Dairy and beef farms with 100 to 200 head mix their ration at a fixed mixer, then spend hours a day carrying it to the animals. They need a self-propelled battery feed truck that is filled from above, drives down the barn alley and lays the feed in a row along the barrier on its left. One person must be able to drive it, with a second seat beside, and it must also run the alley by itself and stop for people in its way. It does not mix.

The barn is wet, dusty and sour with silage and ammonia, and the truck is hosed down. The farms already own 72 V, 50 A chargers. The driver wants to see into the load and read its weight.

The maker is a small steel fabricator that cuts, folds and welds. Its cutting table takes sheets of 2500 x 1250 mm, and it has no means of casting or cutting gears.

| Target or limit | Value |
|---|---|
| Made per year | 60 |
| Load | 2000 kg, 5 m³ |
| Length / width over everything / height | 5.5 / 2.5 / 2.7 m at most |
| Turning circle, outermost corner | 13 m at most |
| Empty mass, aim | 2480 kg |
| Speed, laden, on the level | 12 km/h or more |
| Ramp, laden | climb and stand on 10% |
| Running time | 3 h at a mean 4 kW, 72 V |
| Feed row | 0.1 to 0.5 m out from the truck's left side |
| Load reading | within 20 kg |
| Battery gas | EN 62485-3 |
| Reach to moving parts | ISO 13857 |
| Build cost, aim | €38,000 |

**Design reasoning**

**What the truck has to push and carry**

Two tonnes in 5 m³ is 400 kg/m³, so the box is large and the load moderate. The mass aim looks hard to hold, so I size the running gear for 5 t laden and manned. On a 10% ramp with 2% rolling drag that is 5000 × 9.81 × 0.12 = 5.9 kN, or about 2030 N m on 690 mm tyres.

**Where things go**

The cab sits in front, the hopper behind it, and the battery hangs low between the axles. The outlet could come out amidships, but the battery fills that space. Behind the rear wheels it is free, so the feed moves rearward and drops on a cross belt under the tail.

The hopper is 1740 wide and its rim stands at 2400. Ahead of the metering roller and its baffle it holds about 2.6 m³ below the baffle's foot and 2.9 above, 5.5 in all.

**Moving two tonnes of sticky feed**

I allow 1250 N m at the floor's drive shaft. On 11-tooth sprockets of 67.6 mm radius that is an 18.5 kN pull, nearly the load's own weight.

A full-width belt would have to pass this pull by friction. With half a turn of wrap and a coefficient of 0.3, its two runs pull 30 and 12 kN, 42 kN on the shaft. Chains need hardly any slack-side tension, so I take three, with 14 rows of square-tube scrapers running 3 mm above the floor. The chains slide on HDPE strips.

A 2.2 kW motor gives 14 N m. Through a 60:1 worm gearbox and a 10:45 chain stage, at 65 to 66% efficiency, that makes about 2480 N m. A clutch in the gearbox slips at 600 N m, which puts 2560 on the shaft and 12.6 kN in each 60 kN chain. The shaft is 50.8 mm of 42CrMo4 and twists to about 100 MPa at that moment. It runs in two flange bearings and leans on two acetal half bearings beside the middle chain.

Scrapers alone would deliver lumps. A toothed roller at the tail combs the feed off, and a baffle raked back at 50° lets the upper load slump on to it. A motor of its own would let me set its speed, but costs another gearbox and controller. I drive it 44:44 from the floor's gearbox instead. It turns at 25 rpm and each paddle bites 47 mm. About 290 N m is left for it under a full load, against up to 270 that I estimate it needs to break out. That is 7% to spare on a guess, so I must measure it before release; if it needs more, the roller gets a motor of its own.

The cross belt is 600 wide on 166 mm rollers, driven by 500 W through 15:1 at 100 rpm. Starting under 185 kg of spilt feed takes 185 × 9.81 × 0.45 × 0.083 = 68 N m, and the drive peaks at 88. At 0.9 m/s feed falls 0.54 m in 0.33 s, so it lands 0.3 m beyond the roller's centre, or 0.35 m outside the hopper.

**Wheels, steering and brakes**

Two wheel motors would need over 1000 N m each and two controllers. One bought 4.5 t axle with a differential, 28:1 gearing and a 7.5 kW motor gives 2400 N m at its peak. Its 150 N m spring brake holds 4200 N m at the wheels. The front is a bought 2.2 t steering axle. Both ride on leaf springs, and all four wheels have hydraulic drum brakes.

A 25 N m servo round the steering column turns a 20:1 gear. Through the 190 and 235 mm arms that is 25 × 20 × 235/190 = 618 N m, about 450 after losses. Whether this steers a rolling truck has still to be worked out from the torque at the kingpins; steering when laden and standing still I must try.

**The frame and the scale**

Two 127 x 63.5 x 4.76 box rails run from the cab to just behind the rear springs, with a shorter, lower pair under the cab. The hopper rests on four 2 t weigh bars, whose leads run inside cross tubes. I estimate 11.6 kN on each rear bar. This puts 6.8 kN on either eye of the rear spring, and at the front eye bends a rail by 11.6 × 0.79 − 6.8 × 0.9 = 3.0 kN m, and 55.8 cm³ of section makes that 54 MPa.

The load hangs 480 mm outside each rail's middle, though, so it also twists the rail with 5.6 kN m. Separate gussets would leave that to the rail walls. At the rear I use one 9.5 mm plate from side to side, 50 mm deep under the rails. It thrusts against the weigh tube's pull with 30 kN, or 63 MPa. The front bars carry less than half as much and get plain gussets.

**Sheet, tube and what is bought**

At 60 trucks a year no press tool pays. Nearly all our own pieces are S235 sheet and tube: laser-cut, folded, sawn, MIG-welded and painted. Each hopper side is 3260 x 1540 and does not fit the table, so it is butt-welded from four panels, and the front wall from two. Two grooves folded along the sides stiffen them. Axles, gearboxes, chains, sprockets, bearings and seats are bought.

**Current, cables and people**

Three hours at 4 kW is 12 kWh. Six 12 V, 200 Ah sealed lead blocks hold 14.4. Lithium would save perhaps 250 kg but costs far more, so the cost aim decides for lead. The blocks stand in a drawer that slides out to the right on to a pallet. A socket above it takes the farms' 50 A chargers through a 63 A fuse.

Three scanners and three stop buttons report on two channels to a safety controller. It opens two contactors in series and drops the spring brake. Controllers sit in a gasketed box on the left, and the computer in a closed bay under the seats. Most cables run under the rails' lower edge or aft through 130 mm holes in the hopper's ribs. Grommets line the small cable holes in the cab and the tail.

**Building and servicing it**

Chassis and cab are welded and painted first, then get springs, axles, steering, wheels and electrics. The weigh bars go in after all welding on the chassis. The hopper is built up separately with its conveyor, roller and belt unit, and lowered on to its saddles. Jack screws tension the floor chains and the belt. Side covers and belly guards unscrew for access.

**Check against the brief**

- Load: met in volume, 5.5 m³ filled level, but missed in weight on the ramp. At 2000 kg I estimate up to 1825 kg on the front axle (2200 allowed) and up to 3850 on the rear tyres on the ramp (4000 allowed), which is a thin margin: a centre of mass 30 mm off the middle uses it up on one tyre, so the ramp asks for even filling. No bucket fills that evenly: the rear tyres and rims need a higher load rating, to be worked out for a lopsided heap.
- Size: met at 4.84 m long, 2.22 m over outlet and mirror, 2.40 m high.
- Turning circle: met, 11.2 m at the mirror with the inner wheel at 35°.
- Empty mass: missed. I estimate 2840 kg, and lithium alone would not cure it. Would the buyer take 2840, or pay for lithium and a lighter hopper?
- Speed: met, 15 km/h at 115 wheel rpm, where rolling takes 340 N m of the 600 rated.
- Ramp: met, 2030 N m of 2400 to climb, and 1690 of the spring brake's 4200 to stand. The climb asks 3.4 times the motor's rated torque and at full speed about 400 A, which is the main fuse's rating, so it suits short ramps only. For how long the motor bears it, its maker must say.
- Running time: to be tested. Three hours take 83% of the rated charge, and lead blocks may give less than their rating when emptied that fast, cold or aged. They must give 167 Ah in three hours; if their data show less, I need larger ones.
- Feed row: its middle lands 0.13 m out from the outlet, or 0.35 from the hopper, by calculation. Its spread is to be tested, and may ask for a faster belt.
- Load reading, running by itself, and stopping for people: to be tested, the last two once the scanners' fields are worked out from the stopping distance.
- View of the load: met, by a 370 x 390 mm window behind the two seats, 1.72 to 2.10 m up, with a seated driver's eyes at about 1.8.
- Hosing, silage and ammonia: not shown. Controllers and computer are shut in, but the drive motors' sealing and a paint and chains that last have still to be specified.
- Battery gas: the openings are met, with 570 cm² out and 590 in, where 111 of each is asked. The isolator, the charging socket and the battery plugs sit within some 0.1 m of an outlet, but the standard keeps sparking parts 0.5 m off, so this is missed. They must move that far away, the plugs on longer leads; their new places and cable runs have still to be worked out.
- Reach: met under the belly, where 8 mm slots lie 31 mm from the scrapers. Missed beside the idler, where the 56 mm slots by which its shaft goes in stay open and let a hand through to the chains. They need screwed plates that leave the bearings free to move when the chains are tensioned, and how these are held has still to be worked out. Missed also at the outlet, where an arm meets a floor chain after some 360 mm and the standard wants 850. It needs a trip bar that stops floor and belt before a hand gets there. Its place and the time in which they stop have still to be worked out, and I must test it.
- Yearly number: suits cut and folded sheet without special tools.
- Cost: not costed, which I must do before release. Lead batteries, the shared floor and roller drive, and the single traction motor serve it.

I also accept that the roller's speed is tied to the floor's. Laden tyres may touch the mudguards in bends above an estimated 0.44 g, and on full lock the rear axle's middle runs on a radius of 1.96 / tan 35° + 0.675 = 3.47 m, where 15 km/h gives 4.17² / 3.47 = 5.0 m/s², or 0.51 g. So the computer, which reads the steering, must slow the truck as it steers, to 10 km/h on full lock. That gives 0.23 g, or 0.33 across a 10% slope.

The model that follows still lacks the stronger rear tyres and rims, the new places for isolator, socket and plugs, the plates over the idler's slots, the trip bar, and the computer's speed limit in bends. I hold back its release for these, for the roller's measurement and the costing, and for the buyer's answer on the mass.

design.py (build123d, millimetres) builds the pieces and their assembly, and ends with product, the parts list, where each made piece names the folder of its shop programs. Its other words: bodies: what moves as one, the first standing still; joins: how the copies of a body hold; joints: a tree, each at 0 in the pose drawn; stops: copies that meet at the end of a range; loops: pins that close a linkage; couples: gears, screws, belts and cables; rolls: how it runs on the floor; cables: drawn only; order: each copy with the way it comes from, and how far; show: about six seconds of the product at work; along: threaded on before the wire is fixed; carries: the load of its use; yearly: how many are made in a year; spec: the ratings, loads, sizes and flows of such a product; drives: what moves each axis; tools: tool points with their payload. Part 1 of 8:

FILE: design.py
"""Self-propelled 72 V feed truck, 5 m3.

Its sizes count from the floor under the front axle, with +x to the rear and -y to the left. HEADING turns the whole truck nose toward -y.
"""

from functools import cache
from math import acos, atan2, cos, degrees, dist, hypot, pi, radians, sin, tan

from build123d import *


# Sheet and plate, and the inside radius that each is bent to
FOIL, LIGHT, THIN, SHEET, STOUT, STRAP, PLATE, THICK, HEAVY, SLAB = 0.91, 1.21, 1.9, 2.66, 3.42, 4.76, 6.35, 7.94, 9.53, 12.7
BEND_R = {THIN: 2.5, SHEET: 3.5, STOUT: 4, STRAP: 6}
CLEAR = {3: 3.4, 4: 4.5, 5: 5.5, 6: 6.6, 8: 9, 10: 11, 12: 13.5, 14: 15.5, 16: 17.5}
PITCH = {3: 0.5, 4: 0.7, 5: 0.8, 6: 1, 8: 1.25, 10: 1.5, 12: 1.75, 14: 2, 16: 2, 20: 2.5}
SIDES, LEAD_HOLE = (-1, 1), 20

# Box sections: width, height, wall
RAIL_BOX = (63.5, 127, 4.76)
CROSS_BOX = (63.5, 101.6, 3.4)
SQUARE_BOX = (50.8, 50.8, 3)
BEAM_BOX = (50.8, 76.2, 3)
POST_BOX = (44.45, 44.45, 3)
STAY_BOX = (38.1, 31.75, 3.4)
SCRAPER_BOX = (31.75, 31.75, 2.3)

# Wheels and axles. Laden and manned, the front axle bears up to 1825 kg of its 2200; the rear one, on a 10% climb, up to 3850 of the 4000 that its tyres are rated for
WHEELBASE, TYRE_R, FRONT_TRACK, REAR_TRACK = 1960, 345, 1610, 1530
TREAD_LUGS, STUDS, STUD_CIRCLE, WHEEL_FACE, DISC_T = 48, 6, 139.7, 30, 6
HUB_PILOT, STUD_PITCH, NUT_CONE = 90, 1.5, 4  # the pilot centres the rim, and the nuts sit so deep in 60 degree seats
STUB_D, AXLE_TUBE, WHEEL_BEARING = 40, 96, (80, 20)  # taper roller bearings 30208
KINGPIN_Y, KINGPIN_D, TIE_X, TIE_IN, STEER_ARM, LOCK = 675, 32, 170, 35, 235, 35
LAYSHAFT_X, MOTOR_X, AXLE_RATIOS = -124, -211, (5.5, 5.1)

# Chassis
RAIL_Y, RAIL_Z, RAIL_X, FRONT_RAIL_X = 370, 627, (-400, 2680), (-830, -150)
RAIL_TOP, RAIL_IN, RAIL_OUT = RAIL_Z + RAIL_BOX[1], RAIL_Y - RAIL_BOX[0] / 2, RAIL_Y + RAIL_BOX[0] / 2
CROSS_X, FRONT_CROSS_X, FLOOR_BEAM_X, FLOOR_ARM_X, RISER_X = (-365, 560, 1600, 2300, 2645), -795, -1145, -520, -60
SPRING_HALF, SPRING_W, HANGER_DROP, SHACKLE, BOSS_D, BUSH_D, BUSH_W = 450, 60, 47, 110, 38.1, 25, 66
# Front and rear: 225 and 1100 N/mm a spring. The payload sinks the rear by 7, which leaves 16 to the buffers and 35 over the tyres.
# In roll they give 360 kN m a radian, so that the laden tyres stay clear of the mudguards up to 0.44 g
SPRING_SEATS, SPRING_LEAVES, LEAF, BUFFER_H, BUFFER_D = (375, 395), (5, 6), (10, 16), (130, 90), 75
PAD_T, U_BOLT_X, U_BOLT_Y, U_BOLT_LEG = 12, 62, 40, (92, 140)
CENTRE_HEAD, CENTRE_SEAT, CENTRE_NUT_HOLE = (18, 9), (18.3, 11), 19.5  # the head of each spring's centre bolt, and its seat in the axle's pad: diameter, height
FRONT_EYES, BOSS_Z = (RAIL_Z - RAIL_BOX[1] - HANGER_DROP, RAIL_Z - HANGER_DROP), RAIL_Z - BOSS_D / 2
WEIGH_X, WEIGH_TUBE, WEIGH_TUBE_Y, WEIGH_PIN_Y, WEIGH_BAR_D = (510, 2300), (66.675, 6.35), 680, 620, 53.975
WEIGH_SOCKET = (76.2, 125, 54.2)  # diameter, length, and the bore for a 2 1/8 inch weigh bar
WEIGH_Z, CHEEK_Y, CHEEK_T, FOOT_Y, FOOT_BOLT = RAIL_TOP + WEIGH_TUBE[0] / 2, 846, SLAB, 802, (100, -22)
CHEEK_FLOAT, WEIGH_COLLAR = 2, (66, 8)  # each cheek floats so far either way between the bar's collar and the end cap
OUTRIGGER_DEPTH, OUTRIGGER_HEEL, STRUT_DEPTH, STRUT_PLAY = 115, 20, 50, 0.5  # the rear outrigger runs so deep under the rails, with so much play beside each
GLAND_Y, GLAND_D, GLAND_PITCH, DRAIN_D, WEIGH_DRAINS = 20, 12, 1.5, 10, (-315, 315)

# Mudguards: the outer face, from the axle
FRONT_GUARD_TOP, REAR_GUARD_TOP, GUARD_LIP, GUARD_Y = RAIL_TOP + STAY_BOX[1] + SHEET, 735, 35, 870
FRONT_GUARD = [(-24, FRONT_GUARD_TOP), (258, FRONT_GUARD_TOP), (390, 694), (480, 551), (480, 296)]
REAR_GUARD = [(-490, 258), (-490, 490), (-390, 642), (-240, REAR_GUARD_TOP), (240, REAR_GUARD_TOP), (390, 642), (490, 490), (490, 258)]
FRONT_GUARD_W, REAR_GUARD_W, FRONT_STAYS, REAR_STAYS, STAY_LENGTH, GUARD_BOLT = 306, 246, (110, 220), (-190, 190), 448, 60
STAY_HOLES = RAIL_OUT + STAY_LENGTH / 2 - (GUARD_Y - SHEET - REAR_GUARD_W / 2)

# Cab
CAB_Y = 855
CAB_IN, FLOOR_TOP, BOARD_T = CAB_Y - SHEET, RAIL_Z + SHEET, 15
NOSE = [(-1171, 484), (-1195, 620), (-1195, 1031), (-1122, 1156)]
DASH_Z, DASH_X, DASH_TONGUE, SILL_Z = 1156, -1065, (-925, 190), 647
SEAT_BOX_X, SEAT_BOX_Z, LID_X, LID_Y, LID_Z = (-425, 88), 950, (-405, 5), 785, 985
SEAT_Y, SEAT_FEET_X, SEAT_FEET_Y, HINGE_Y, LID_OPENS = 355, (-370, -50), 237, 660, 58
PROP_X, PROP_LENGTH, PROP_W, PROP_LEAN, CATCH_TRAVEL = -213, 346, 22, 5, 14
CATCH_X, CATCH_Y = 8, -740
STEP_HOLE = (-880, -750, 493, 605)
POST_X, POST_KNEE, POST_LEAN, POST_NECK, POST_R, REAR_POST_X = -1085, 1800, 25, 190, 140, 55
BROW = [(-1174, 1896), (-1221, 2052), (-1204, 2091)]
ROOF_CROWN, ROOF_END, ROOF_R, ROOF_SEAM = (-480, 2222), (88, 2260), 7000, -1110
ROOF_BOX_X, ROOF_BOX_Y, ROOF_BOX_Z = (-1145, -910), 113, 2305
HANDRAIL_D, HANDRAIL_X, HANDRAIL_Y, HANDRAIL_Z, HANDRAIL_R, BACK_RAIL_Z, TUBE_WALL = 25.4, (-405, 0), 830, 1215, 60, 1265, 1.9
ARM_D, ARM_Y, ARM_Z, ARM_R, MIRROR_CLAMP_Z, MIRROR, MIRROR_TURN = 22.225, 955, (935, 1700), 50, 1497, (-1230, 1025, 1660), 30
LAMP_Y, LAMP_Z, BUMPER_BOLTS, BUMPER_H = 675, 1055, range(-800, 801, 320), 134
DASH_SCREW_X = -1099
DASH_SCREWS = [(DASH_SCREW_X, s * y) for s in SIDES for y in (155, 545, 780)]
SCANNER, SCANNER_Z, SCANNER_BOLTS, SCANNER_CABLE = (-1185, 935), (508, 628), ((-1050, 540), (-1050, 595)), (-1110, 545)
POD = [(-1116, DASH_Z), (-1083, 1335), (-1055, 1335), (-932, 1195), (-932, DASH_Z)]
POD_Y, POD_SCREWS, DISPLAY_Y, POD_STOP_Y = 178, (168, 62), -35, 130
# Brake and accelerator, both under the right foot
PEDALS, PEDAL_REST, PEDAL_TRAVEL = [(-850, -205), (-880, -65)], (80, 45), (30, 20)
TOE_BOLTS, HEEL_BOLTS = ([(x, s * 52) for s in SIDES] for x in (-110, 0))
PEDAL_BOLTS = (TOE_BOLTS + HEEL_BOLTS, TOE_BOLTS)  # the brake is also held down beside its pivot
BOARD_FRONT, BOARD_SCREWS = POST_X + 30, [(x, s * 760) for x in (-980, -465) for s in SIDES]
GEAR_HATCH, HOOD_LAP, HOOD_Z, HOOD_BOLTS = (-1085, -835, -545, -285), 5, 778, [(-1106, y) for y in (-530, -440, -335, -295)]

# Steering: the column's frame has its origin in the worm, and z up the column
DRIVER_Y, WORM, RAKE, SECTOR, DROP_ARM, STEER_RATIO = -350, (-995, 668), 20, 69, 190, 20
COLUMN = Pos(WORM[0], DRIVER_Y, WORM[1]) * Rot(0, RAKE, 0)
COLUMN_LUG, COLUMN_TOP, WHEEL_HUB, WHEEL_RIM, STEERING_R = 436, 600, (700, 745), 770, 170
GEAR_BOLTS, LUG_BOLTS, COLUMN_MOTOR_BOLTS = [(-15, 25), (20, -70), (135, -35)], [(-46, -35), (-46, 35)], [(-60, 0), (30, -52), (30, 52)]
SECTOR_X, SECTOR_Z = WORM[0] + SECTOR * cos(radians(RAKE)), WORM[1] - SECTOR * sin(radians(RAKE))
LINK_Y, LINK_Z, DROP_ARM_Y, DROP_ARM_T = STEER_ARM - KINGPIN_Y, SECTOR_Z - DROP_ARM, -466, 18
SERRATIONS, SPLINE_D, SPLINE_LENGTH, SPLINE_TAPER, STUD_D, STUD_TAPER = 36, 36, 30, 1 / 16, 18, 1 / 10

# Batteries and side box
TRAY_X, TRAY_Y, TRAY_Z, BATTERY, BATTERY_ROWS, BATTERY_STEP, BATTERY_PLAY = (620, 1422), (-648, 720), 313, (240, 522, 220), (-271, 271), 254, 3
TRAY_MID, DOOR_BOLTS = sum(TRAY_X) / 2, [(s * 417, z) for s in SIDES for z in (370, 560)]
# Four gussets, lapped on the rails and welded down the tray's walls, carry the bay's 530 kg. How far each pair stands out from its wall, and the lap's length past the wall and height
GUSSET_REACH, GUSSET_LAP = (95, 34), (110, 80)
SWITCH_PANEL_Z, SWITCH_ROOF = (598, 735), 90  # the fixed panel over the door, and how far its top reaches in over the terminals
# The batteries stand in a lidded drawer. With the bare door off, its two plugs pulled and two bolts out, it slides on its flat floor to the right on to a fork truck's pallet
DRAWER_W, DRAWER_Y, DRAWER_EAR, DRAWER_SIDE, DRAWER_TOP, SLIDE, SLIDE_X, SLIDE_SCREWS = 782, (-575, 610), 45, 560, 585, (50, 15), 355, (-540, 30, 690)
BATTERY_PAD, PAD_SQUEEZE = 8, 2.5  # firm sponge rubber, which so presses each case down with 800 N
DRAWER_Z, SLIDE_Y, DRAWER_BOLT_Y = TRAY_Z + STOUT + SLIDE[1], (DRAWER_Y[0] - DRAWER_EAR, TRAY_Y[1] - 8), DRAWER_Y[1] + 28
DRAWER_SCREWS, BATTERY_PLUGS, MAIN_FUSE_AT, FUSE_SCREWS = [(s * 340, 571) for s in SIDES], [(s * 70, 490) for s in SIDES], (-215, 490), [(-56, 0), (56, 0)]
FUSE_STUDS, FUSE_STUD, BATTERY_ROD = [(-28, 0), (28, 0)], (18, 35), 250
# Charging gas leaves at both ends of the drawer, level with the lid's ceiling, by 570 cm2, and air comes in low by 590. EN 62485-3 asks 111 of each for these valve-regulated cells
GAS_OUTLET, AIR_INLET, AIR_INLETS = (300, 540), (30, 70), [(x, z) for x in (-215, 0, 215) for z in (375, 425)]
BOX_X, BOX_Y, BOX_Z = (717, 1231), (-850, TRAY_Y[0] - SHEET), (313, 711)
BOX_STOP, BOX_BUTTONS, BOX_SCREWS = (853, 560), [(931 + 63 * k, 560) for k in range(3)], [(-785, 547), (-785, 421)]
DOOR_RIM, DOOR_PLAY, BOX_LATCH, LATCH_FACE = 22, 2, (994, 658), (-72, 32, -17, 17)  # the latch's spindle, and its face from there
DOOR_HINGE, DOOR_HINGE_X, DOOR_HINGE_SCREWS, DOOR_OPENS = (-822, 307), (815, 1133), [(s * 22, 20) for s in SIDES], 90
CAM_LENGTH, LATCH_TURN, LATCH_SCREWS, KEY_SWITCH = 47, 90, [(LATCH_FACE[0] + 9, 0), (LATCH_FACE[1] - 9, 0)], (-760, 650)
PANEL, PANEL_BOLTS, PANEL_WINDOWS = (740, 1208, 330, 696), [(x, z) for x in (755, 1193) for z in (365, 605)], [(930, 1040, 567, 617), (930, 1040, 645, 689)]
PANEL_Y, EAR_T = BOX_Y[1] - THIN - PLATE, 6.5
FRAME_W, GASKET, GASKET_GAP = 13, (10, 6), 4.2  # the latch draws the door on to the gasket, and squeezes it by 30%
# Where each cable passes its sealed entry plate: x, z, diameter
LOWER_ENTRIES = {"plus": (945, 602, 15), "minus": (965, 602, 15), "U": (985, 602, 13), "V": (1005, 602, 13), "W": (1025, 602, 13), "pilot": (942, 579, 4), "charge": (956, 579, 8), "signals": (1026, 579, 8),
                 "spring brake": (1008, 579, 6)}
UPPER_ENTRIES = {name: (938 + 7.5 * k, (678, 656)[k % 2], d) for k, (name, d) in enumerate(
    {"brake relay": 5, "left lamp": 5, "right lamp": 5, "brake": 5, "horn": 5, "steering": 8, "box stop": 5, "coil 1": 5, "coil 2": 5, "safety": 6, "computer": 8, "belt": 9, "floor": 13}.items())}
# Units on the panel: middle, length, width, height
PANEL_UNITS = {"Traction controller": ((890, 425), 235, 170, 80), "Floor controller": ((1103, 385), 150, 90, 50), "Belt controller": ((1103, 485), 150, 90, 50),
               "Converter": ((845, 560), 150, 70, 45), "Contactor": ((786, 660), 86, 60, 70), "Second contactor": ((877, 660), 86, 60, 70),
               "Fuse block": ((1110, 548), 170, 30, 30), "Charge fuse": ((980, 535), 76, 40, 35), "Brake relay": ((848, 612), 120, 24, 55)}
PCB_AT, PCB, PCB_HOLES, PCB_POST = (1115, 620), (130, 100, 1.6), [(x, y) for x in (-60, 60) for y in (-45, 45)], 10

# Hopper
HOPPER_X, HOPPER_Y, HOPPER_Z, TAIL_CHAMFER = (145, 3405), 870, (860, 2400), 130
GROOVES, GROOVE_DEPTH, RIM_W = ((1346, 1575), (1917, 2132)), 45, 50
SIDE_SEAM_Z = 1725
SIDE_SEAM_X, FRONT_SEAM_Z = 2590, 1290
INSIDE_X, INSIDE_Y, GROOVE_Y = (HOPPER_X[0] + SHEET, HOPPER_X[1] - SHEET), HOPPER_Y - SHEET, HOPPER_Y - GROOVE_DEPTH
ACCESS, RATING_PLATE, OUTLET_Z = (313, 474, 919, 1081), (237, 363, 1256, 1332), 1089
WINDOW, PANE_T = (-185, 185, 1715, 2105), 4
WINDOW_SCREWS = [(y, z) for y in (-150, 0, 150) for z in (1693, 2127)] + [(s * 207, z) for s in SIDES for z in (1745, 1910, 2075)]
FLAP, FLAP_T, FLAP_BOLTS = (-800, 800, 1030, 1275), 4, [(y, 1255) for y in range(-768, 769, 192)]
COVER_BOLTS = [(2610 + 162 * k, 1120) for k in range(5)] + [(2610, 998), (2610, 880)]
BRACKET_Z, BRACKET_BOLTS = (2300, 1800), [(x, s * 52) for x in (2505, 2565) for s in SIDES]
BAFFLE_BOLTS = [(x, level + z) for level in BRACKET_Z for x, z in BRACKET_BOLTS]
# The baffle is raked back over the metering roller, whose paddles bite 200 ahead of its foot: what lies higher rides up it and slumps on to them. Places on it count up its slope
BAFFLE_FOOT, BAFFLE_RAKE, BAFFLE_LENGTH, BAFFLE_LIP, BAFFLE_BEAM_AT = (2660, 1785), 50, 785, 80, 98
BRACKET_FLANGES, BRACKET_EARS = ((490, 750), (0, 136)), ([(525, 790), (715, 790)], [(30, 740), (30, 790)])
BAFFLE_EARS = [(along, s * y) for s in SIDES for ears in BRACKET_EARS for along, y in ears]
TROUGH_Y, TROUGH_KNEE, RIB_X, FLOOR_BEAMS = 600, 1178, (WEIGH_X[0], 1400, WEIGH_X[1]), (WEIGH_X[0], 955, 1400, 1850, WEIGH_X[1], 2700)
TROUGH_OUT, DUCT, DUCT_D, MOTOR_LEAD = TROUGH_Y + SHEET, (745, 1130), 130, (745, 915)  # the cables run aft between trough and side
WIPER_LAP, WIPER_Y, WIPER_SCREWS = 36, TROUGH_Y - 1, [(0, y) for y in range(-560, 561, 160)]

# Floor conveyor
CHAIN_PITCH, CHAIN_TEETH, CHAIN_LINKS, CHAIN_H, CHAIN_W, CHAIN_Y, SCRAPER_ROWS = 38.1, 11, 140, 24, 30, 500, 14
CHAIN_R, CHAIN_RUN = CHAIN_PITCH / 2 / sin(pi / CHAIN_TEETH), (CHAIN_LINKS - CHAIN_TEETH) * CHAIN_PITCH / 2
IDLER_X, SHAFT_Z, SHAFT_D, SHAFT_Y, DRIVE_CHAIN_Y = 390, 975, 50.8, 668, 680
DRIVE_X, STRIP_T, STRIP_SCREWS, LUG_Y, LUG_W, SCRAPER_GAP = IDLER_X + CHAIN_RUN, 6, (570, 1620, 2620), 38, 21, 3
RUNNER_X, RUNNER_BARS, RUNNER_TAIL = (560, 2670), (745, 1765), 18
# The belly guards lie 31 under the returning scrapers. Crumbs and liquor fall through their slots, which a finger tip alone enters (ISO 13857)
BELLY_GAP, BELLY_SLOT, BELLY_SLOT_STEP, BELLY_INSET, RUNNER_THREAD, RUNNER_DRILLED = 8, (8, 200), (240, 50), 25, 9, 12
BED_Z = SHAFT_Z + CHAIN_R - CHAIN_H / 2 - STRIP_T
FLANGE_BOLTS, TAKE_UP, BEARING_Y = [(a * 55.5, b * 55.5) for a in SIDES for b in SIDES], 20, TROUGH_OUT + PLATE  # UCF210
GEARBOX, GEARBOX_BOLTS, WORM_RISE, WORM_RATIO = (2448, 1075), [(a * 58, b * 58) for a in SIDES for b in SIDES], 110, 60
GEARBOX_Y, GEARBOX_W, JACKSHAFT_D, BEATER_CHAIN_Y = INSIDE_Y - PLATE, 140, 41.275, 900
SLEEVE_OUT = 2  # a worm wheel's sleeve stands so far out of its case on each side, and holds the hubs off it
DRIVE_PITCH, DRIVE_TEETH, DRIVE_CHAIN_H, ROLLER_PITCH, BEATER_TEETH, ROLLER_CHAIN_H = 31.75, (10, 45), 26, 19.05, (44, 44), 16  # roller chains 20B and 12B
PINION_BOLTS = [(s * 74, 0) for s in SIDES]  # UCFL209
MIDDLE_Y, MIDDLE_T, MIDDLE_H, MIDDLE_BORE, MIDDLE_BOLTS = -70, 25, 76, SHAFT_D + 0.3, [(-92, 0), (-55, 0)]
GUARD_POSTS, POST_D, POST_LENGTH = (180, 320), 19.05, 55
# Each tensioner's pivot, and its arm's angle with a new chain, whose 4.1 and 8.9 of slack it takes up from outside. Set on by 40 degrees, either takes up a whole link of wear
DRIVE_TENSIONER, BEATER_TENSIONER = ((2520, 1152), 8), ((2425, 1296), 14)
TENSIONER_ARM, TENSIONER_LENGTH, TENSIONER_SEAT, RIDER_D = 80, 51, 41, 40
GUARD_BACK_BOLTS = [(2630, 1600), (2983, 1600), (2983, 1320)]

# Metering roller
BEATER, BEATER_BOLTS, BEATER_COLLAR = (2780, 1462), [(a * 51, b * 51) for a in SIDES for b in SIDES], 53  # UCF208
BEATER_SHAFT, BEATER_SHAFT_HOLE, BEATER_PIN = 38.1, 45, 10
BEATER_TUBE, BEATER_Y, BEATER_R, TINES, TINE_STEP, SMALL_SHAFT, BEATER_PIN_Y = (114.3, 3.4), 775, 320, 11, 108, 25.4, 796
TINE_FACE, TINE_TURN, PADDLE = 25, 60, (60, 100)  # the paddles comb the whole width of the floor

# Discharge belt
BELT_X, BELT_W, BELT_T, ROLLER_Y, ROLLER_TUBE, ROLLER_LENGTH = (2785, HOPPER_X[1]), 600, 4, (-915, 700), (152.4, 3.4), 610
ROLLER_D, CROWN, SKIRT_IN, SPACER_RISE = 166, 2, 35, 20  # the lagging is so much thinner at its ends, and the skirts stand so far in from the plates
BELT_MID, OUTLET_Y, BELT_RAIL, BELT_RAIL_Z, BLOCK_OUT = sum(BELT_X) / 2, -1085, (340, 60, 70), 420, 34
ROLLER_Z, BLOCK_BOLTS, SKIRT_T, SKIRT_Z, CLAMP_Z = BELT_RAIL_Z + 36.5, 52.5, 12, 660, 642  # UCP205
SKIRT_BOLTS, HANGER_BOLTS, TAIL_BOLTS = range(-1005, 516, 380), [(y, 825) for y in (-550, -200, 200, 550)], [(y, 1305) for y in (-660, -330, 0, 330, 660)]
BELT_RATIO, TORQUE_POST, TORQUE_ARM_T, TORQUE_BUSH, BELT_TAKE_UP = 15, (555, 540), 7, (16, 30, 4), 22  # the bush's waist, and its flanges' diameter and thickness
TAB_BOLTS = [(-782, 808), (-826, 703)]
HANGER_LAP, GEAR_SPACER_D, END_WASHER_D = (220, 40), 42, 40
CAMERAS, REAR_STOP, REAR_SCANNER = [(s * 600, 2180) for s in SIDES], (-600, 1450), (3470, 0, 360)

CUT, HEADING = Mode.SUBTRACT, Rot(0, 0, 90)
UP, DOWN, FORE, AFT, LEFT, RIGHT = (0, 0, 1), (0, 0, -1), (-1, 0, 0), (1, 0, 0), (0, -1, 0), (0, 1, 0)
AT, SCREWS, NUTS, NUT_SETS, TAPS = {}, {}, {}, {}, {}  # the places of each piece's copies, standard fasteners, the nuts of each joint, and the threads of bought pieces


# Sketches and features. A sketch across X takes (y, z), across Y (x, z) and across Z (x, y).
def across(axis, level):
    return {"X": Plane.YZ, "Y": Plane.ZX, "Z": Plane.XY}[axis].offset(level)


def spot(axis, point):
    return Vector(point[1], point[0]) if axis == "Y" else Vector(point[0], point[1])


def outline(axis, level, corners):
    """A closed outline; a corner's third number is its radius."""
    points, ends = [spot(axis, c) for c in corners], []
    with BuildSketch(across(axis, level)) as sketch:
        with BuildLine():
            for k, (here, corner) in enumerate(zip(points, corners)):
                radius = corner[2] if len(corner) > 2 else 0
                a, b = (points[k - 1] - here).normalized(), (points[(k + 1) % len(points)] - here).normalized()
                half = radians(a.get_angle(b)) / 2
                ends.append((here + a * radius / tan(half), here + b * radius / tan(half)))
                if radius:
                    ThreePointArc(ends[-1][0], here + (a + b).normalized() * (radius / sin(half) - radius), ends[-1][1])
            for (_, start), (end, _) in zip(ends, ends[1:] + ends[:1]):
                if (end - start).length > 1e-6:
                    Line(start, end)
        make_face()
    return sketch.sketch


def rectangle(u0, u1, v0, v1, radius=0):
    return [(u0, v0, radius), (u1, v0, radius), (u1, v1, radius), (u0, v1, radius)]


def beside(path, gap):
    """The path moved to its left by gap."""
    normals = [Vector(a[1] - b[1], b[0] - a[0]).normalized() for a, b in zip(path, path[1:])]
    mitres = [(m + n) / (1 + m.dot(n)) for m, n in zip(normals[:1] + normals, normals + normals[-1:])]
    return [(p[0] + gap * m.X, p[1] + gap * m.Y) for p, m in zip(path, mitres)]


def folded(axis, level, path, thickness, radius=None):
    """The section of a bent sheet that lies to the left of the path (to its right, if thickness is negative)."""
    inside, other = radius or BEND_R[abs(thickness)], beside(path, thickness)
    near, far = [path[0]], [other[0]]
    for a, b, c, o in zip(path, path[1:], path[2:], other[1:]):
        outer = ((b[0] - a[0]) * (c[1] - b[1]) - (b[1] - a[1]) * (c[0] - b[0])) * thickness > 0
        near.append((*b[:2], inside + abs(thickness) * outer))
        far.append((*o, inside + abs(thickness) * (not outer)))
    return outline(axis, level, [*near, path[-1], other[-1], *far[::-1]])


def rounded(path, radius):
    return [path[0], *((*p[:2], radius) for p in path[1:-1]), path[-1]]


def block(x0, x1, y0, y1, z0, z1, mode=Mode.ADD):
    with Locations(((x0 + x1) / 2, (y0 + y1) / 2, (z0 + z1) / 2)):
        Box(abs(x1 - x0), abs(y1 - y0), abs(z1 - z0), mode=mode)


def boss(axis, d, start, end, points=((0, 0),), mode=Mode.ADD):
    with BuildSketch(across(axis, start)) as sketch:
        with Locations(*(spot(axis, p) for p in points)):
            Circle(d / 2)
    extrude(sketch.sketch, end - start, mode=mode)


def holes(axis, d, points=((0, 0),), start=-4000, end=4000):
    boss(axis, d, start, end, points, CUT)


def window(axis, corners, start=-4000, end=4000):
    extrude(outline(axis, start, corners), end - start, mode=CUT)


def slots(axis, d, travel, points, start=-4000, end=4000):
    """Slots that are long in the sketch's first direction."""
    for u, v in points:
        window(axis, rectangle(u - travel - d / 2, u + travel + d / 2, v - d / 2, v + d / 2, d / 2), start, end)


def hexagon(across_flats, u=0, v=0):
    return [(u + across_flats / 3 ** 0.5 * cos(k * pi / 3), v + across_flats / 3 ** 0.5 * sin(k * pi / 3)) for k in range(6)]


def turned(profile, mode=Mode.ADD):
    """Revolves a profile of (radius, z) about Z."""
    revolve(outline("Y", 0, profile), Axis.Z, mode=mode)


def bar(start, end, d, mode=Mode.ADD):
    with Locations(aim((Vector(start) + Vector(end)) / 2, Vector(end) - Vector(start))):
        Cylinder(d / 2, (Vector(end) - Vector(start)).length, mode=mode)


def tapped(name, threads):
    """Threaded holes of a bought piece, each (diameter, from, to)."""
    TAPS[name] = [(False, *t) for t in threads]
    for d, start, end in threads:
        bar(start, end, d, CUT)


def box_section(axis, level, size):
    width, height, wall = size
    return outline(axis, level, rectangle(-width / 2, width / 2, -height / 2, height / 2, 2 * wall)) - outline(axis, level, rectangle(wall - width / 2, width / 2 - wall, wall - height / 2, height / 2 - wall, wall))


def box_tube(axis, size, length):
    with BuildPart() as tube:
        extrude(box_section(axis, -length / 2, size), length)
    return tube.part


def round_tube(axis, d, wall, length):
    with BuildPart() as tube:
        boss(axis, d, -length / 2, length / 2)
        holes(axis, d - 2 * wall)
    return tube.part


def mirrored(part):
    with BuildPart() as other:
        add(part)
        mirror(about=Plane.XZ, mode=Mode.REPLACE)
    return other.part


# Places
def aim(point, way, x_way=None):
    """The place whose z points that way."""
    way = Vector(way).normalized()
    x_way = Vector(x_way or ((0, 1, 0) if abs(way.X) > 0.6 else (1, 0, 0)))
    return Location(Plane(origin=Vector(point), x_dir=x_way - way * x_way.dot(way), z_dir=way))


def facet(start, end, y=0):
    """A frame in the middle of a sloping face from start to end (x, z): x runs along it, z points out to its left."""
    return Pos((start[0] + end[0]) / 2, y, (start[1] + end[1]) / 2) * Rot(0, -degrees(atan2(end[1] - start[1], end[0] - start[0])), 0)


def drill_at(places, d, depth=12):
    """Holes square to the faces on which these places lie."""
    with Locations(*places):
        Cylinder(d / 2, depth, mode=CUT)


def pair(x, y, z):
    return [Pos(x, s * y, z) for s in SIDES]


def flat_pair(y, thickness):
    """A flat piece that starts at y = 0, on both sides, its inner face at y."""
    return [Pos(0, -y - thickness, 0), Pos(0, y, 0)]


def turned_pair(x, y, z):
    return [Pos(x, s * y, z) * Rot(0, 0, 90 - 90 * s) for s in SIDES]


def fasten(name, kind, d, length, seats, grip=0):
    """Screws whose heads bear at the seats; with grip, each has a self-locking nut that far behind. Screws in tapped holes go in with thread-locking compound."""
    AT[name], SCREWS[name] = seats, (kind, d, length)
    if grip:
        add_nuts(name.rpartition(" ")[0] + " nut", d, [seat * Pos(0, 0, -grip) * Rot(180, 0, 0) for seat in seats])


def add_nuts(name, d, seats, kind="ISO10511"):
    """All nuts of one kind and size are one piece; name stands for those on these seats."""
    piece = f"M{d} lock nut" if kind == "ISO10511" else f"M{d} nut"
    before = AT.get(piece, [])
    AT[piece], NUTS[piece], NUT_SETS[name] = before + seats, (kind, d), [f"{piece}-{len(before) + k + 1}" for k in range(len(seats))]


# Standard fasteners
HEXAGONS = {4: (7, 2.8, 3.2), 5: (8, 3.5, 4.7), 6: (10, 4, 5.2), 8: (13, 5.3, 6.8), 10: (16, 6.4, 8.4), 12: (18, 7.5, 10.8), 14: (21, 8.8, 12.8), 16: (24, 10, 14.8), 20: (30, 12.5, 18)}
KEYS, CAP_KEYS = {4: 2.5, 5: 3, 6: 4, 8: 5, 12: 8}, {3: 2.5, 5: 4, 6: 5, 8: 6}
BUTTON_HEADS, CAP_HEADS, SUNK_HEAD = {4: 7.6, 5: 9.5, 6: 10.5, 8: 14}, {3: 5.5, 5: 8.5, 6: 10, 8: 13}, 2.24


@cache
def make_screw(kind, d, length):
    with BuildPart() as screw:
        boss("Z", d, -length, 0)
        if kind == "ISO4017":
            extrude(outline("Z", 0, hexagon(HEXAGONS[d][0])), HEXAGONS[d][1])
        elif kind == "ISO7380":
            turned([(0, 0), (BUTTON_HEADS[d] / 2, 0), (BUTTON_HEADS[d] / 2, 0.2 * d), (0.38 * d, 0.55 * d), (0, 0.55 * d)])
            window("Z", hexagon(KEYS[d]), 0.2 * d, d)
        elif kind == "ISO4762":
            boss("Z", CAP_HEADS[d], 0, d)
            window("Z", hexagon(CAP_KEYS[d]), 0.45 * d, d)
        elif kind == "ISO10642":
            turned([(0, 0), (SUNK_HEAD * d / 2, 0), (d / 2, (1 - SUNK_HEAD) * d / 2), (0, (1 - SUNK_HEAD) * d / 2)])
            window("Z", hexagon(KEYS[d]), -0.4 * d, 0)
        elif kind == "ISO4026":
            window("Z", hexagon(d / 2), -0.4 * length, 0)
    return screw.part


@cache
def make_nut(kind, d):
    with BuildPart() as nut:
        extrude(outline("Z", 0, hexagon(HEXAGONS[d][0])), HEXAGONS[d][2])
        if kind == "ISO10511":
            boss("Z", 0.9 * HEXAGONS[d][0], 0, HEXAGONS[d][2] + (0.3 * d if d > 4 else 1.8))
        holes("Z", d)
    return nut.part


# Chassis
def make_main_rail():
    return box_tube("X", RAIL_BOX, RAIL_X[1] - RAIL_X[0])


def make_front_rail():
    return box_tube("X", RAIL_BOX, FRONT_RAIL_X[1] - FRONT_RAIL_X[0])


def tube_cap(size):
    """A plate that shuts a box section along X, set in to leave a corner for the weld."""
    width, height, wall = size
    with BuildPart() as cap:
        extrude(outline("X", -SHEET / 2, rectangle((wall - width) / 2, (width - wall) / 2, (wall - height) / 2, (height - wall) / 2, 1.5 * wall)), SHEET)
    return cap.part


def make_frame_cap():
    return tube_cap(RAIL_BOX)


def make_stay_cap():
    return tube_cap(STAY_BOX)


def make_cross_member():
    return box_tube("Y", CROSS_BOX, 2 * RAIL_IN)


def make_floor_beam():
    return box_tube("Y", SQUARE_BOX, 2 * CAB_IN)


def make_floor_arm():
    return box_tube("Y", SQUARE_BOX, CAB_IN - RAIL_OUT)


def make_seat_riser():
    return box_tube("Z", SQUARE_BOX, SEAT_BOX_Z - SHEET - RAIL_TOP)


def horn_outline(hump):
    front = FLOOR_BEAM_X + SQUARE_BOX[0] / 2
    return [(front, RAIL_Z), (front, RAIL_Z - 60), (-980, RAIL_Z - 112, 60), (-680, RAIL_Z - 112, 10), (-680, RAIL_Z), *hump]


def make_frame_horn():
    with BuildPart() as horn:
        extrude(outline("Y", 0, horn_outline([])), HEAVY)
    return horn.part


def make_steering_horn():
    """The left horn carries the steering gear, whose sector shaft drops into the notch."""
    with BuildPart() as horn:
        extrude(outline("Y", 0, horn_outline([(-900, RAIL_Z), (-950, 725, 8), (-1030, 725, 20), (-1075, RAIL_Z)])), HEAVY)
        add(Pos(WORM[0], -1, WORM[1]) * Rot(0, RAKE, 0) * extrude(outline("Y", 0, rectangle(SECTOR - 24, SECTOR + 70, -24, 200, 20)), 20, mode=Mode.PRIVATE), mode=CUT)
        holes("Y", CLEAR[12], [(at.position.X, at.position.Z) for at in AT["Steering gear bolt"]])
    return horn.part


def make_spring_cheek():
    with BuildPart() as cheek:
        extrude(outline("Y", 0, [(-24, -28, 22), (24, -28, 22), (45, HANGER_DROP + 55, 6), (-45, HANGER_DROP + 55, 6)]), PLATE)
        holes("Y", 16.5)
    return cheek.part


BOSS_W, BOSS_CHAMFER = RAIL_BOX[0], 1


def make_shackle_boss():
    with BuildPart() as eye:
        boss("Z", BOSS_D, 0, BOSS_W)
        chamfer(eye.edges().filter_by(GeomType.CIRCLE), BOSS_CHAMFER)
        holes("Z", BUSH_D)
    return eye.part


def make_shackle_bush():
    """The bolt clamps the shackle on the steel sleeve, which turns in the polyurethane."""
    with BuildPart() as bush:
        boss("Z", BUSH_D, 0, BOSS_W)
        boss("Z", 20, (BOSS_W - BUSH_W) / 2, (BOSS_W + BUSH_W) / 2)
        holes("Z", 16.2)
    return bush.part


def make_buffer_pad():
    with BuildPart() as pad:
        extrude(outline("Z", -SLAB, rectangle(-40, 40, -22, 22, 5)), SLAB)
        holes("Z", 12)
    return pad.part


def buffer(name, height):
    TAPS[name] = [(True, 12, (0, 0, 0), (0, 0, 12))]
    with BuildPart() as rubber:
        turned([(0, 12), (6, 12), (6, 0), (BUFFER_D / 2, 0), (BUFFER_D / 2, -height, 15), (0, -height)])
    return rubber.part


def make_front_buffer():
    return buffer("Front buffer", BUFFER_H[0])


def make_rear_buffer():
    return buffer("Rear buffer", BUFFER_H[1])


def make_shackle_plate():
    with BuildPart() as plate:
        extrude(outline("Y", 0, rectangle(-25, 25, -SHACKLE - 25, 25, 25)), HEAVY)
        holes("Y", 16.5, [(0, 0), (0, -SHACKLE)])
    return plate.part


def make_weigh_tube():
    """Shut on top. The weigh bars' leads leave forward through glands, and what sweats inside runs out below."""
    with BuildPart() as tube:
        add(round_tube("Y", *WEIGH_TUBE, 2 * (WEIGH_TUBE_Y - WEIGH_SOCKET[1])))
        holes("X", GLAND_D, [(s * GLAND_Y, 0) for s in SIDES], end=0)
        holes("Z", DRAIN_D, [(0, y) for y in WEIGH_DRAINS], end=0)
    return tube.part


def make_weigh_gland():
    TAPS["Weigh gland"] = [(True, GLAND_D, (0, 0, 0), (0, 0, -6))]
    with BuildPart() as gland:
        turned([(0, -6), (GLAND_D / 2, -6), (GLAND_D / 2, 0), (7, 0), (7, 20, 3), (0, 20)])
        for level, height in ((0, 4), (8, 8)):
            extrude(outline("Z", level, hexagon(15)), height)
        holes("Z", 6)
    return gland.part


def make_weigh_socket():
    d, length, bore = WEIGH_SOCKET
    with BuildPart() as socket:
        turned([(bore / 2, -length), (d / 2, -length), (d / 2, 0), (bore / 2 + BOSS_CHAMFER, 0), (bore / 2, -BOSS_CHAMFER)])
        holes("X", CLEAR[12], [(0, WEIGH_PIN_Y - WEIGH_TUBE_Y)])
    return socket.part


def outrigger_arm(depth):
    """Out from the rail's upper edge along the weigh tube and its socket, and back down to the heel."""
    reach, step, drop = WEIGH_TUBE_Y - RAIL_OUT - 10, WEIGH_TUBE_Y - WEIGH_SOCKET[1] - RAIL_OUT - 6, (WEIGH_TUBE[0] - WEIGH_SOCKET[0]) / 2
    return [(step, 0), (step + 5, drop), (reach, drop), (reach, drop - 15), (OUTRIGGER_HEEL, -depth)]


def make_outrigger():
    with BuildPart() as gusset:
        extrude(outline("X", -HEAVY / 2, [(0, 0), *outrigger_arm(OUTRIGGER_DEPTH), (0, -OUTRIGGER_DEPTH)]), HEAVY)
    return gusset.part


def make_rear_outrigger():
    """Both arms in one plate. They thrust against each other under the rails and the cross member, and not against the rails' walls."""
    width, height, wall = RAIL_BOX
    seat = [(-width - 20, -(height + CROSS_BOX[1]) / 2), (-width - 6, -height, 10), (STRUT_PLAY, -height, 2 * wall), (STRUT_PLAY, 0)]
    half = [(RAIL_OUT + y, *rest) for y, *rest in seat + outrigger_arm(height + STRUT_DEPTH)]
    with BuildPart() as plate:
        extrude(outline("X", -HEAVY / 2, half + [(-y, *rest) for y, *rest in half[::-1]]), HEAVY)
    return plate.part


def make_mudguard_stay():
    with BuildPart() as stay:
        add(box_tube("Y", STAY_BOX, STAY_LENGTH))
        holes("Z", CLEAR[8], [(0, -STAY_HOLES + s * GUARD_BOLT) for s in SIDES])
    return stay.part


SHELF, COMPUTER_X, COMPUTER_SCREWS = (SEAT_BOX_X[0] + SHEET, RISER_X - SQUARE_BOX[0] / 2), -235, [(x, y) for x in (-60, 60) for y in (-95, 95)]
JUNCTION_Y, JUNCTION_SCREWS, HORN = 230, [(0, -45), (0, 45)], (-145, -140)
# The shelf, two splash walls, the seat box and a back that is screwed on with sealant shut the computer's bay. It is reached by the hatch under the seat lid
TAPPED_LUG, BAY_Y, BAY_Z, BAY_BACK_X = 30, RAIL_Y - SQUARE_BOX[1] / 2, (RAIL_TOP + SHEET, SEAT_BOX_Z - SHEET), RISER_X - 10
BAY_SCREWS, BAY_WINDOWS = [(s * (BAY_Y - TAPPED_LUG / 2), z) for s in SIDES for z in (800, 905)], [(-297, -27, 767, 815), (80, 260, 767, 815)]
# Where each cable passes the back's entry plates: y, z, diameter
LOW_ROW, HIGH_ROW = 778, 803
CONTROL_ENTRIES = {"rear stop": (-280, HIGH_ROW, 5), "box stop": (-260, HIGH_ROW, 5), "coil 1": (-240, HIGH_ROW, 5), "coil 2": (-220, HIGH_ROW, 5), "safety": (-200, HIGH_ROW, 6), "brake relay": (-180, HIGH_ROW, 5),
                   "computer": (-100, HIGH_ROW, 8), "camera 1": (-60, HIGH_ROW, 5), "camera 2": (-45, HIGH_ROW, 5), "scanner 3": (-270, LOW_ROW, 6), "pod stop": (-225, LOW_ROW, 5), "scanner 1": (-205, LOW_ROW, 6),
                   "scanner 2": (-185, LOW_ROW, 6), "steering": (-85, LOW_ROW, 5), "display": (-70, LOW_ROW, 6), "accelerator": (-45, LOW_ROW, 4)}
WEIGHING_ENTRIES = {"radio": (95, HIGH_ROW, 6)} | {f"Weigh bar-{k + 1}": (200 + 15 * k, LOW_ROW, 6) for k in range(4)}


def make_shelf():
    half = [(SHELF[0], RAIL_Y + 10), (SHELF[1], RAIL_Y + 10), (SHELF[1], BAY_Y - 0.5), (BAY_BACK_X + 10, BAY_Y - 0.5)]
    with BuildPart() as shelf:
        extrude(outline("Z", 0, half + [(x, -y) for x, y in half[::-1]]), SHEET)
        holes("Z", CLEAR[5], [(COMPUTER_X + x, y) for x, y in COMPUTER_SCREWS] + [(COMPUTER_X + x, s * JUNCTION_Y + y) for s in SIDES for x, y in JUNCTION_SCREWS])
        holes("Z", CLEAR[8], [HORN])
        holes("Z", DRAIN_D, [(CROSS_X[0], s * JUNCTION_Y) for s in SIDES])  # the cross member screens these from spray
    return shelf.part


def make_splash_wall():
    (front, rear), (low, top) = SHELF, BAY_Z
    with BuildPart() as wall:
        extrude(outline("Y", -THIN / 2, [(front, low), (rear, low), (rear, top), (front, top, BEND_R[SHEET])]), THIN)
    return wall.part


def make_bay_back():
    with BuildPart() as back:
        extrude(outline("Y", 0, rectangle(0.5 - BAY_Y, BAY_Y - 0.5, BAY_Z[0] + 0.5, BAY_Z[1] - 0.5, 2)), THIN)
        holes("Y", CLEAR[6], BAY_SCREWS)
        for opening in BAY_WINDOWS:
            window("Y", rectangle(*opening, 12))
    return back.part


def tapped_lug(d, thickness=PLATE):
    with BuildPart() as lug:
        extrude(outline("Z", -thickness, rectangle(-TAPPED_LUG / 2, TAPPED_LUG / 2, -TAPPED_LUG / 2, TAPPED_LUG / 2, 2)), thickness)
        holes("Z", d)
    return lug.part


def make_bay_lug():
    return tapped_lug(6)


TIE_RODS = [(TRAY_MID + s * BATTERY_STEP / 2, y) for y in BATTERY_ROWS for s in SIDES]
DRAWER_BOLTS, SLIDE_SINK = [(TRAY_MID + s * SLIDE_X, DRAWER_BOLT_Y) for s in SIDES], 1.5


def tray_half(k):
    with BuildPart() as tray:
        extrude(folded("Y", TRAY_Y[0], [(TRAY_X[k], RAIL_Z), (TRAY_X[k], TRAY_Z), (TRAY_MID, TRAY_Z)], -SIDES[k] * STOUT), TRAY_Y[1] - TRAY_Y[0])
        holes("Z", CLEAR[6], [(TRAY_MID + s * SLIDE_X, y) for s in SIDES for y in SLIDE_SCREWS])
        holes("Z", CLEAR[10], DRAWER_BOLTS)
        for y in BATTERY_ROWS:  # feed and wash water fall through
            window("Z", rectangle(TRAY_MID - 290, TRAY_MID + 290, y - 220, y + 220, 40))
        window("X", rectangle(-260, 260, RAIL_Z - 45, RAIL_Z + 20, 12))  # cable way under the frame
    return tray.part


def make_battery_tray():
    return tray_half(0)


def make_rear_battery_tray():
    return tray_half(1)


def tray_gusset(k):
    s, reach, (lap, rise) = SIDES[k], GUSSET_REACH[k], GUSSET_LAP
    foot, top = TRAY_Z + 12, RAIL_Z + rise
    edge = [(0, foot), (20, foot, 5), (reach, RAIL_Z - 60, 60), (reach, top, 10), (-lap, top, 10), (-lap, RAIL_Z + 14, 10), (-20, RAIL_Z), (0, RAIL_Z)]
    with BuildPart() as gusset:
        extrude(outline("Y", 0, [(TRAY_X[k] + s * x, *rest) for x, *rest in edge]), HEAVY)
    return gusset.part


def make_front_tray_gusset():
    return tray_gusset(0)


def make_rear_tray_gusset():
    """Narrower, to clear the rear spring's cheek."""
    return tray_gusset(1)


def make_drawer_slide():
    width, height = SLIDE
    with BuildPart() as slide:
        block(-width / 2, width / 2, *SLIDE_Y, 0, height)
        holes("Z", CLEAR[10], [(0, DRAWER_BOLT_Y)])
        with Locations(*((0, y, height) for y in SLIDE_SCREWS)):
            CounterSinkHole(CLEAR[6] / 2, SUNK_HEAD * 3 + SLIDE_SINK, counter_sink_angle=90)
    return slide.part


def make_battery_drawer():
    front, rear = (TRAY_MID + s * DRAWER_W / 2 for s in SIDES)
    with BuildPart() as drawer:
        extrude(folded("Y", DRAWER_Y[0] - DRAWER_EAR, [(front, DRAWER_SIDE), (front, DRAWER_Z), (rear, DRAWER_Z), (rear, DRAWER_SIDE)], STOUT), DRAWER_Y[1] - DRAWER_Y[0] + 2 * DRAWER_EAR)
        holes("Z", CLEAR[10], DRAWER_BOLTS)
        holes("X", 18, [(y + s * DRAWER_EAR / 2, DRAWER_SIDE - 30) for s, y in zip(SIDES, DRAWER_Y)])  # to pull and lift it by
    return drawer.part


def make_battery_rod():
    """Stud-welded on the drawer's floor, which stays flat beneath."""
    TAPS["Battery rod"] = [(True, 10, (0, 0, BATTERY_ROD - 40), (0, 0, BATTERY_ROD))]
    with BuildPart() as stud:
        boss("Z", 10, 0, BATTERY_ROD)
    return stud.part


def drawer_end():
    half, floor = DRAWER_W / 2 - STOUT, DRAWER_Z + STOUT
    extrude(outline("Y", 0, [(-half, floor, BEND_R[STOUT]), (half, floor, BEND_R[STOUT]), (half, DRAWER_TOP), (-half, DRAWER_TOP)]), STRAP)
    holes("Y", 5, DRAWER_SCREWS)
    window("Y", rectangle(-GAS_OUTLET[0], GAS_OUTLET[0], GAS_OUTLET[1], DRAWER_TOP + 20, 10))
    slots("Y", *AIR_INLET, AIR_INLETS)


def make_drawer_back():
    with BuildPart() as back:
        drawer_end()
    return back.part


def make_drawer_front():
    with BuildPart() as front:
        drawer_end()
        holes("Y", BUTTON_HOLE, BATTERY_PLUGS)
        holes("Y", CLEAR[5], [(MAIN_FUSE_AT[0] + x, MAIN_FUSE_AT[1]) for x, _ in FUSE_SCREWS])
        holes("Y", FUSE_STUD[0] + 0.5, [(MAIN_FUSE_AT[0] + x, MAIN_FUSE_AT[1]) for x, _ in FUSE_STUDS])
    return front.part


def make_battery_lid():
    """A roof with skirts. Between its four tabs both ends are open right up to the ceiling, so that no gas gathers under it."""
    low, top, radius = DRAWER_TOP - 24, DRAWER_TOP + BEND_R[THIN], BEND_R[THIN]
    half, left, right = DRAWER_W / 2 + 1.5, DRAWER_Y[0] - STRAP, DRAWER_Y[1] + STRAP
    with BuildPart() as lid:
        extrude(folded("X", 8 - half, [(left, low), (left, top), (right, top), (right, low)], THIN), 2 * half - 16)
        extrude(folded("Y", left + 2 * radius, [(-half, DRAWER_SIDE - 12), (-half, top), (half, top), (half, DRAWER_SIDE - 12)], THIN), right - left - 4 * radius)
        for start, end in ((left - 10, left + 3 * radius), (right - 3 * radius, right + 10)):
            window("Z", rectangle(-GAS_OUTLET[0], GAS_OUTLET[0], start, end, 3))
        holes("Y", CLEAR[5], DRAWER_SCREWS)
    return lid.part


def make_tray_end():
    with BuildPart() as end:
        extrude(outline("Y", 0, rectangle(*TRAY_X, TRAY_Z, RAIL_Z + 5, 6)), SHEET)
        holes("Y", CLEAR[6], PANEL_BOLTS)
        window("Y", rectangle(*PANEL_WINDOWS[0], 12))
    return end.part


def make_door_strip():
    with BuildPart() as strip:
        extrude(outline("Y", -HEAVY, rectangle(-16, 16, DOOR_BOLTS[0][1] - 25, SWITCH_PANEL_Z[1] - 15)), HEAVY)
        holes("Y", 8, [(0, z) for _, z in DOOR_BOLTS[:2]])
    return strip.part


ISOLATOR, CHARGE_SOCKET, BUTTON_HOLE, DOOR_HALF = (250, 675), (-250, 675), 22.5, DOOR_BOLTS[-1][0] + 18

def make_battery_door():
    with BuildPart() as door:
        extrude(outline("Y", 0, rectangle(-DOOR_HALF, DOOR_HALF, TRAY_Z, SWITCH_PANEL_Z[0] - 2, 8)), SHEET)
        holes("Y", CLEAR[8], DOOR_BOLTS)
        slots("Y", 8, 90, [(x, z) for x in (-250, 0, 250) for z in range(360, 441, 20)])  # air for the batteries
    return door.part


def make_switch_panel():
    """Carries the isolator and the charge socket above the drawer's way, and ties the tray's walls together."""
    (low, top), face = SWITCH_PANEL_Z, TRAY_Y[1] + STOUT
    with BuildPart() as panel:
        extrude(folded("X", -DOOR_HALF, [(face, low), (face, top), (face - SWITCH_ROOF, top)], STOUT), 2 * DOOR_HALF)
        holes("Y", BUTTON_HOLE, [ISOLATOR])
        holes("Y", 40.5, [CHARGE_SOCKET])
    return panel.part


STOP_W, TOOTH_REACH = BATTERY_ROWS[1] - BATTERY_ROWS[0] - BATTERY[1] - 2 * BATTERY_PLAY, 2 * BATTERY_ROWS[0] - DRAWER_Y[0]


def make_battery_stop():
    """A comb on the drawer's floor, whose teeth stand between the batteries. It fits between the walls, and is welded only at its ends, clear of the cases."""
    half = DRAWER_W / 2 - STOUT - BEND_R[STOUT]
    tooth = BATTERY_STEP - BATTERY[0] - 2 * BATTERY_PLAY
    with BuildPart() as comb:
        extrude(outline("Z", 0, rectangle(-half, half, -STOP_W / 2, STOP_W / 2, 3)), PLATE)
        for s in SIDES:
            extrude(outline("Z", 0, rectangle((s * BATTERY_STEP - tooth) / 2, (s * BATTERY_STEP + tooth) / 2, -TOOTH_REACH, TOOTH_REACH, 3)), PLATE)
    return comb.part


def clamp_strip(thickness):
    with BuildPart() as strip:
        extrude(outline("Z", 0, rectangle(-BATTERY_STEP - 80, BATTERY_STEP + 80, -20, 20, 8)), thickness)
        holes("Z", CLEAR[10], [(s * BATTERY_STEP / 2, 0) for s in SIDES])
    return strip.part


def make_battery_clamp():
    return clamp_strip(HEAVY)


def make_battery_pad():
    """Evens out the cases' heights under the clamp."""
    return clamp_strip(BATTERY_PAD)


def mudguard(path, width, stays):
    with BuildPart() as guard:
        extrude(folded("Y", -width / 2, path, -SHEET), width)
        holes("Z", CLEAR[8], [(x, s * GUARD_BOLT) for x in stays for s in SIDES])
    return guard.part


def mudguard_lip(path):
    with BuildPart() as lip:
        extrude(outline("Y", 0, rounded(path, BEND_R[SHEET] + SHEET) + rounded(beside(path, -GUARD_LIP), 10)[::-1]), SHEET)
    return lip.part


def make_front_mudguard():
    return mudguard(FRONT_GUARD, FRONT_GUARD_W, FRONT_STAYS)


def make_rear_mudguard():
    return mudguard(REAR_GUARD, REAR_GUARD_W, REAR_STAYS)


def make_front_mudguard_lip():
    return mudguard_lip(FRONT_GUARD)


def make_rear_mudguard_lip():
    return mudguard_lip(REAR_GUARD)


AXLES = (0, WHEELBASE)
FRONT_GUARD_MID, REAR_GUARD_MID = GUARD_Y - SHEET - FRONT_GUARD_W / 2, GUARD_Y - SHEET - REAR_GUARD_W / 2
BATTERY_TOP = DRAWER_Z + STOUT + BATTERY[2]
CLAMP_TOP = BATTERY_TOP + BATTERY_PAD - PAD_SQUEEZE + HEAVY
AT["Main rail"] = pair(sum(RAIL_X) / 2, RAIL_Y, RAIL_Z + RAIL_BOX[1] / 2)
AT["Front rail"] = pair(sum(FRONT_RAIL_X) / 2, RAIL_Y, RAIL_Z - RAIL_BOX[1] / 2)
AT["Frame cap"] = [at * Pos(s * (x1 - x0 + SHEET) / 2, 0, 0) for name, (x0, x1) in (("Main rail", RAIL_X), ("Front rail", FRONT_RAIL_X)) for at in AT[name] for s in SIDES]
AT["Cross member"] = [Pos(x, 0, RAIL_Z + RAIL_BOX[1] / 2) for x in CROSS_X] + [Pos(FRONT_CROSS_X, 0, RAIL_Z - RAIL_BOX[1] / 2)]
AT["Floor beam"] = [Pos(FLOOR_BEAM_X, 0, RAIL_Z - SQUARE_BOX[1] / 2)]
AT["Floor arm"] = pair(FLOOR_ARM_X, (CAB_IN + RAIL_OUT) / 2, RAIL_Z - SQUARE_BOX[1] / 2)
AT["Seat riser"] = pair(RISER_X, RAIL_Y, (SEAT_BOX_Z - SHEET + RAIL_TOP) / 2)
AT["Steering horn"], AT["Frame horn"] = ([at] for at in flat_pair(RAIL_OUT, HEAVY))
AT["Spring cheek"] = [Pos(x - SPRING_HALF, s * RAIL_Y, z) * at for x, z in zip(AXLES, FRONT_EYES) for s in SIDES for at in flat_pair(RAIL_BOX[0] / 2, PLATE)]
AT["Shackle boss"] = AT["Shackle bush"] = [aim((x + SPRING_HALF, s * RAIL_Y - BOSS_W / 2, BOSS_Z), RIGHT) for x in AXLES for s in SIDES]
AT["Shackle plate"] = [Pos(x + SPRING_HALF, s * RAIL_Y, BOSS_Z) * at for x in AXLES for s in SIDES for at in flat_pair(BUSH_W / 2, HEAVY)]
AT["Buffer pad"] = [at for x in AXLES for at in pair(x, RAIL_Y, RAIL_Z)]
AT["Front buffer"], AT["Rear buffer"] = (pair(x, RAIL_Y, RAIL_Z - SLAB) for x in AXLES)
AT["Weigh tube"] = [Pos(x, 0, WEIGH_Z) for x in WEIGH_X]
AT["Weigh gland"] = [aim((x - WEIGH_TUBE[0] / 2, s * GLAND_Y, WEIGH_Z), FORE) for x in WEIGH_X for s in SIDES]
AT["Weigh socket"] = [aim((x, s * WEIGH_TUBE_Y, WEIGH_Z), (0, s, 0)) for x in WEIGH_X for s in SIDES]
AT["Outrigger"], AT["Rear outrigger"] = turned_pair(WEIGH_X[0], RAIL_OUT, RAIL_TOP), [Pos(WEIGH_X[1], 0, RAIL_TOP)]
AT["Mudguard stay"] = [at for x in FRONT_STAYS for at in turned_pair(x, FRONT_GUARD_MID + STAY_HOLES, RAIL_TOP + STAY_BOX[1] / 2)]
AT["Mudguard stay"] += [at for x in REAR_STAYS for at in turned_pair(WHEELBASE + x, REAR_GUARD_MID + STAY_HOLES, REAR_GUARD_TOP - SHEET - STAY_BOX[1] / 2)]
AT["Stay cap"] = [at * Pos(0, s * (STAY_LENGTH + SHEET) / 2, 0) * Rot(0, 0, 90) for s, stays in ((1, AT["Mudguard stay"]), (-1, AT["Mudguard stay"][:4])) for at in stays]
AT["Shelf"], AT["Rear battery tray"] = [Pos(0, 0, RAIL_TOP)], [Pos()]
AT["Splash wall"], AT["Bay lug"] = pair(0, RAIL_Y, 0), [aim((BAY_BACK_X - THIN, y, z), AFT) for y, z in BAY_SCREWS]
AT["Bay back"] = AT["Control trim"] = AT["Weighing trim"] = [Pos(BAY_BACK_X, 0, 0) * Rot(0, 0, 90)]
AT["Battery tray"], AT["Tray end"], AT["Battery door"] = [Pos()], [Pos(0, BOX_Y[1], 0)], [Pos(TRAY_MID, TRAY_Y[1], 0)]
AT["Door strip"] = [Pos(TRAY_MID + x, TRAY_Y[1], 0) for x, _ in DOOR_BOLTS[::2]]
AT["Front tray gusset"] = AT["Rear tray gusset"] = flat_pair(RAIL_OUT, HEAVY)
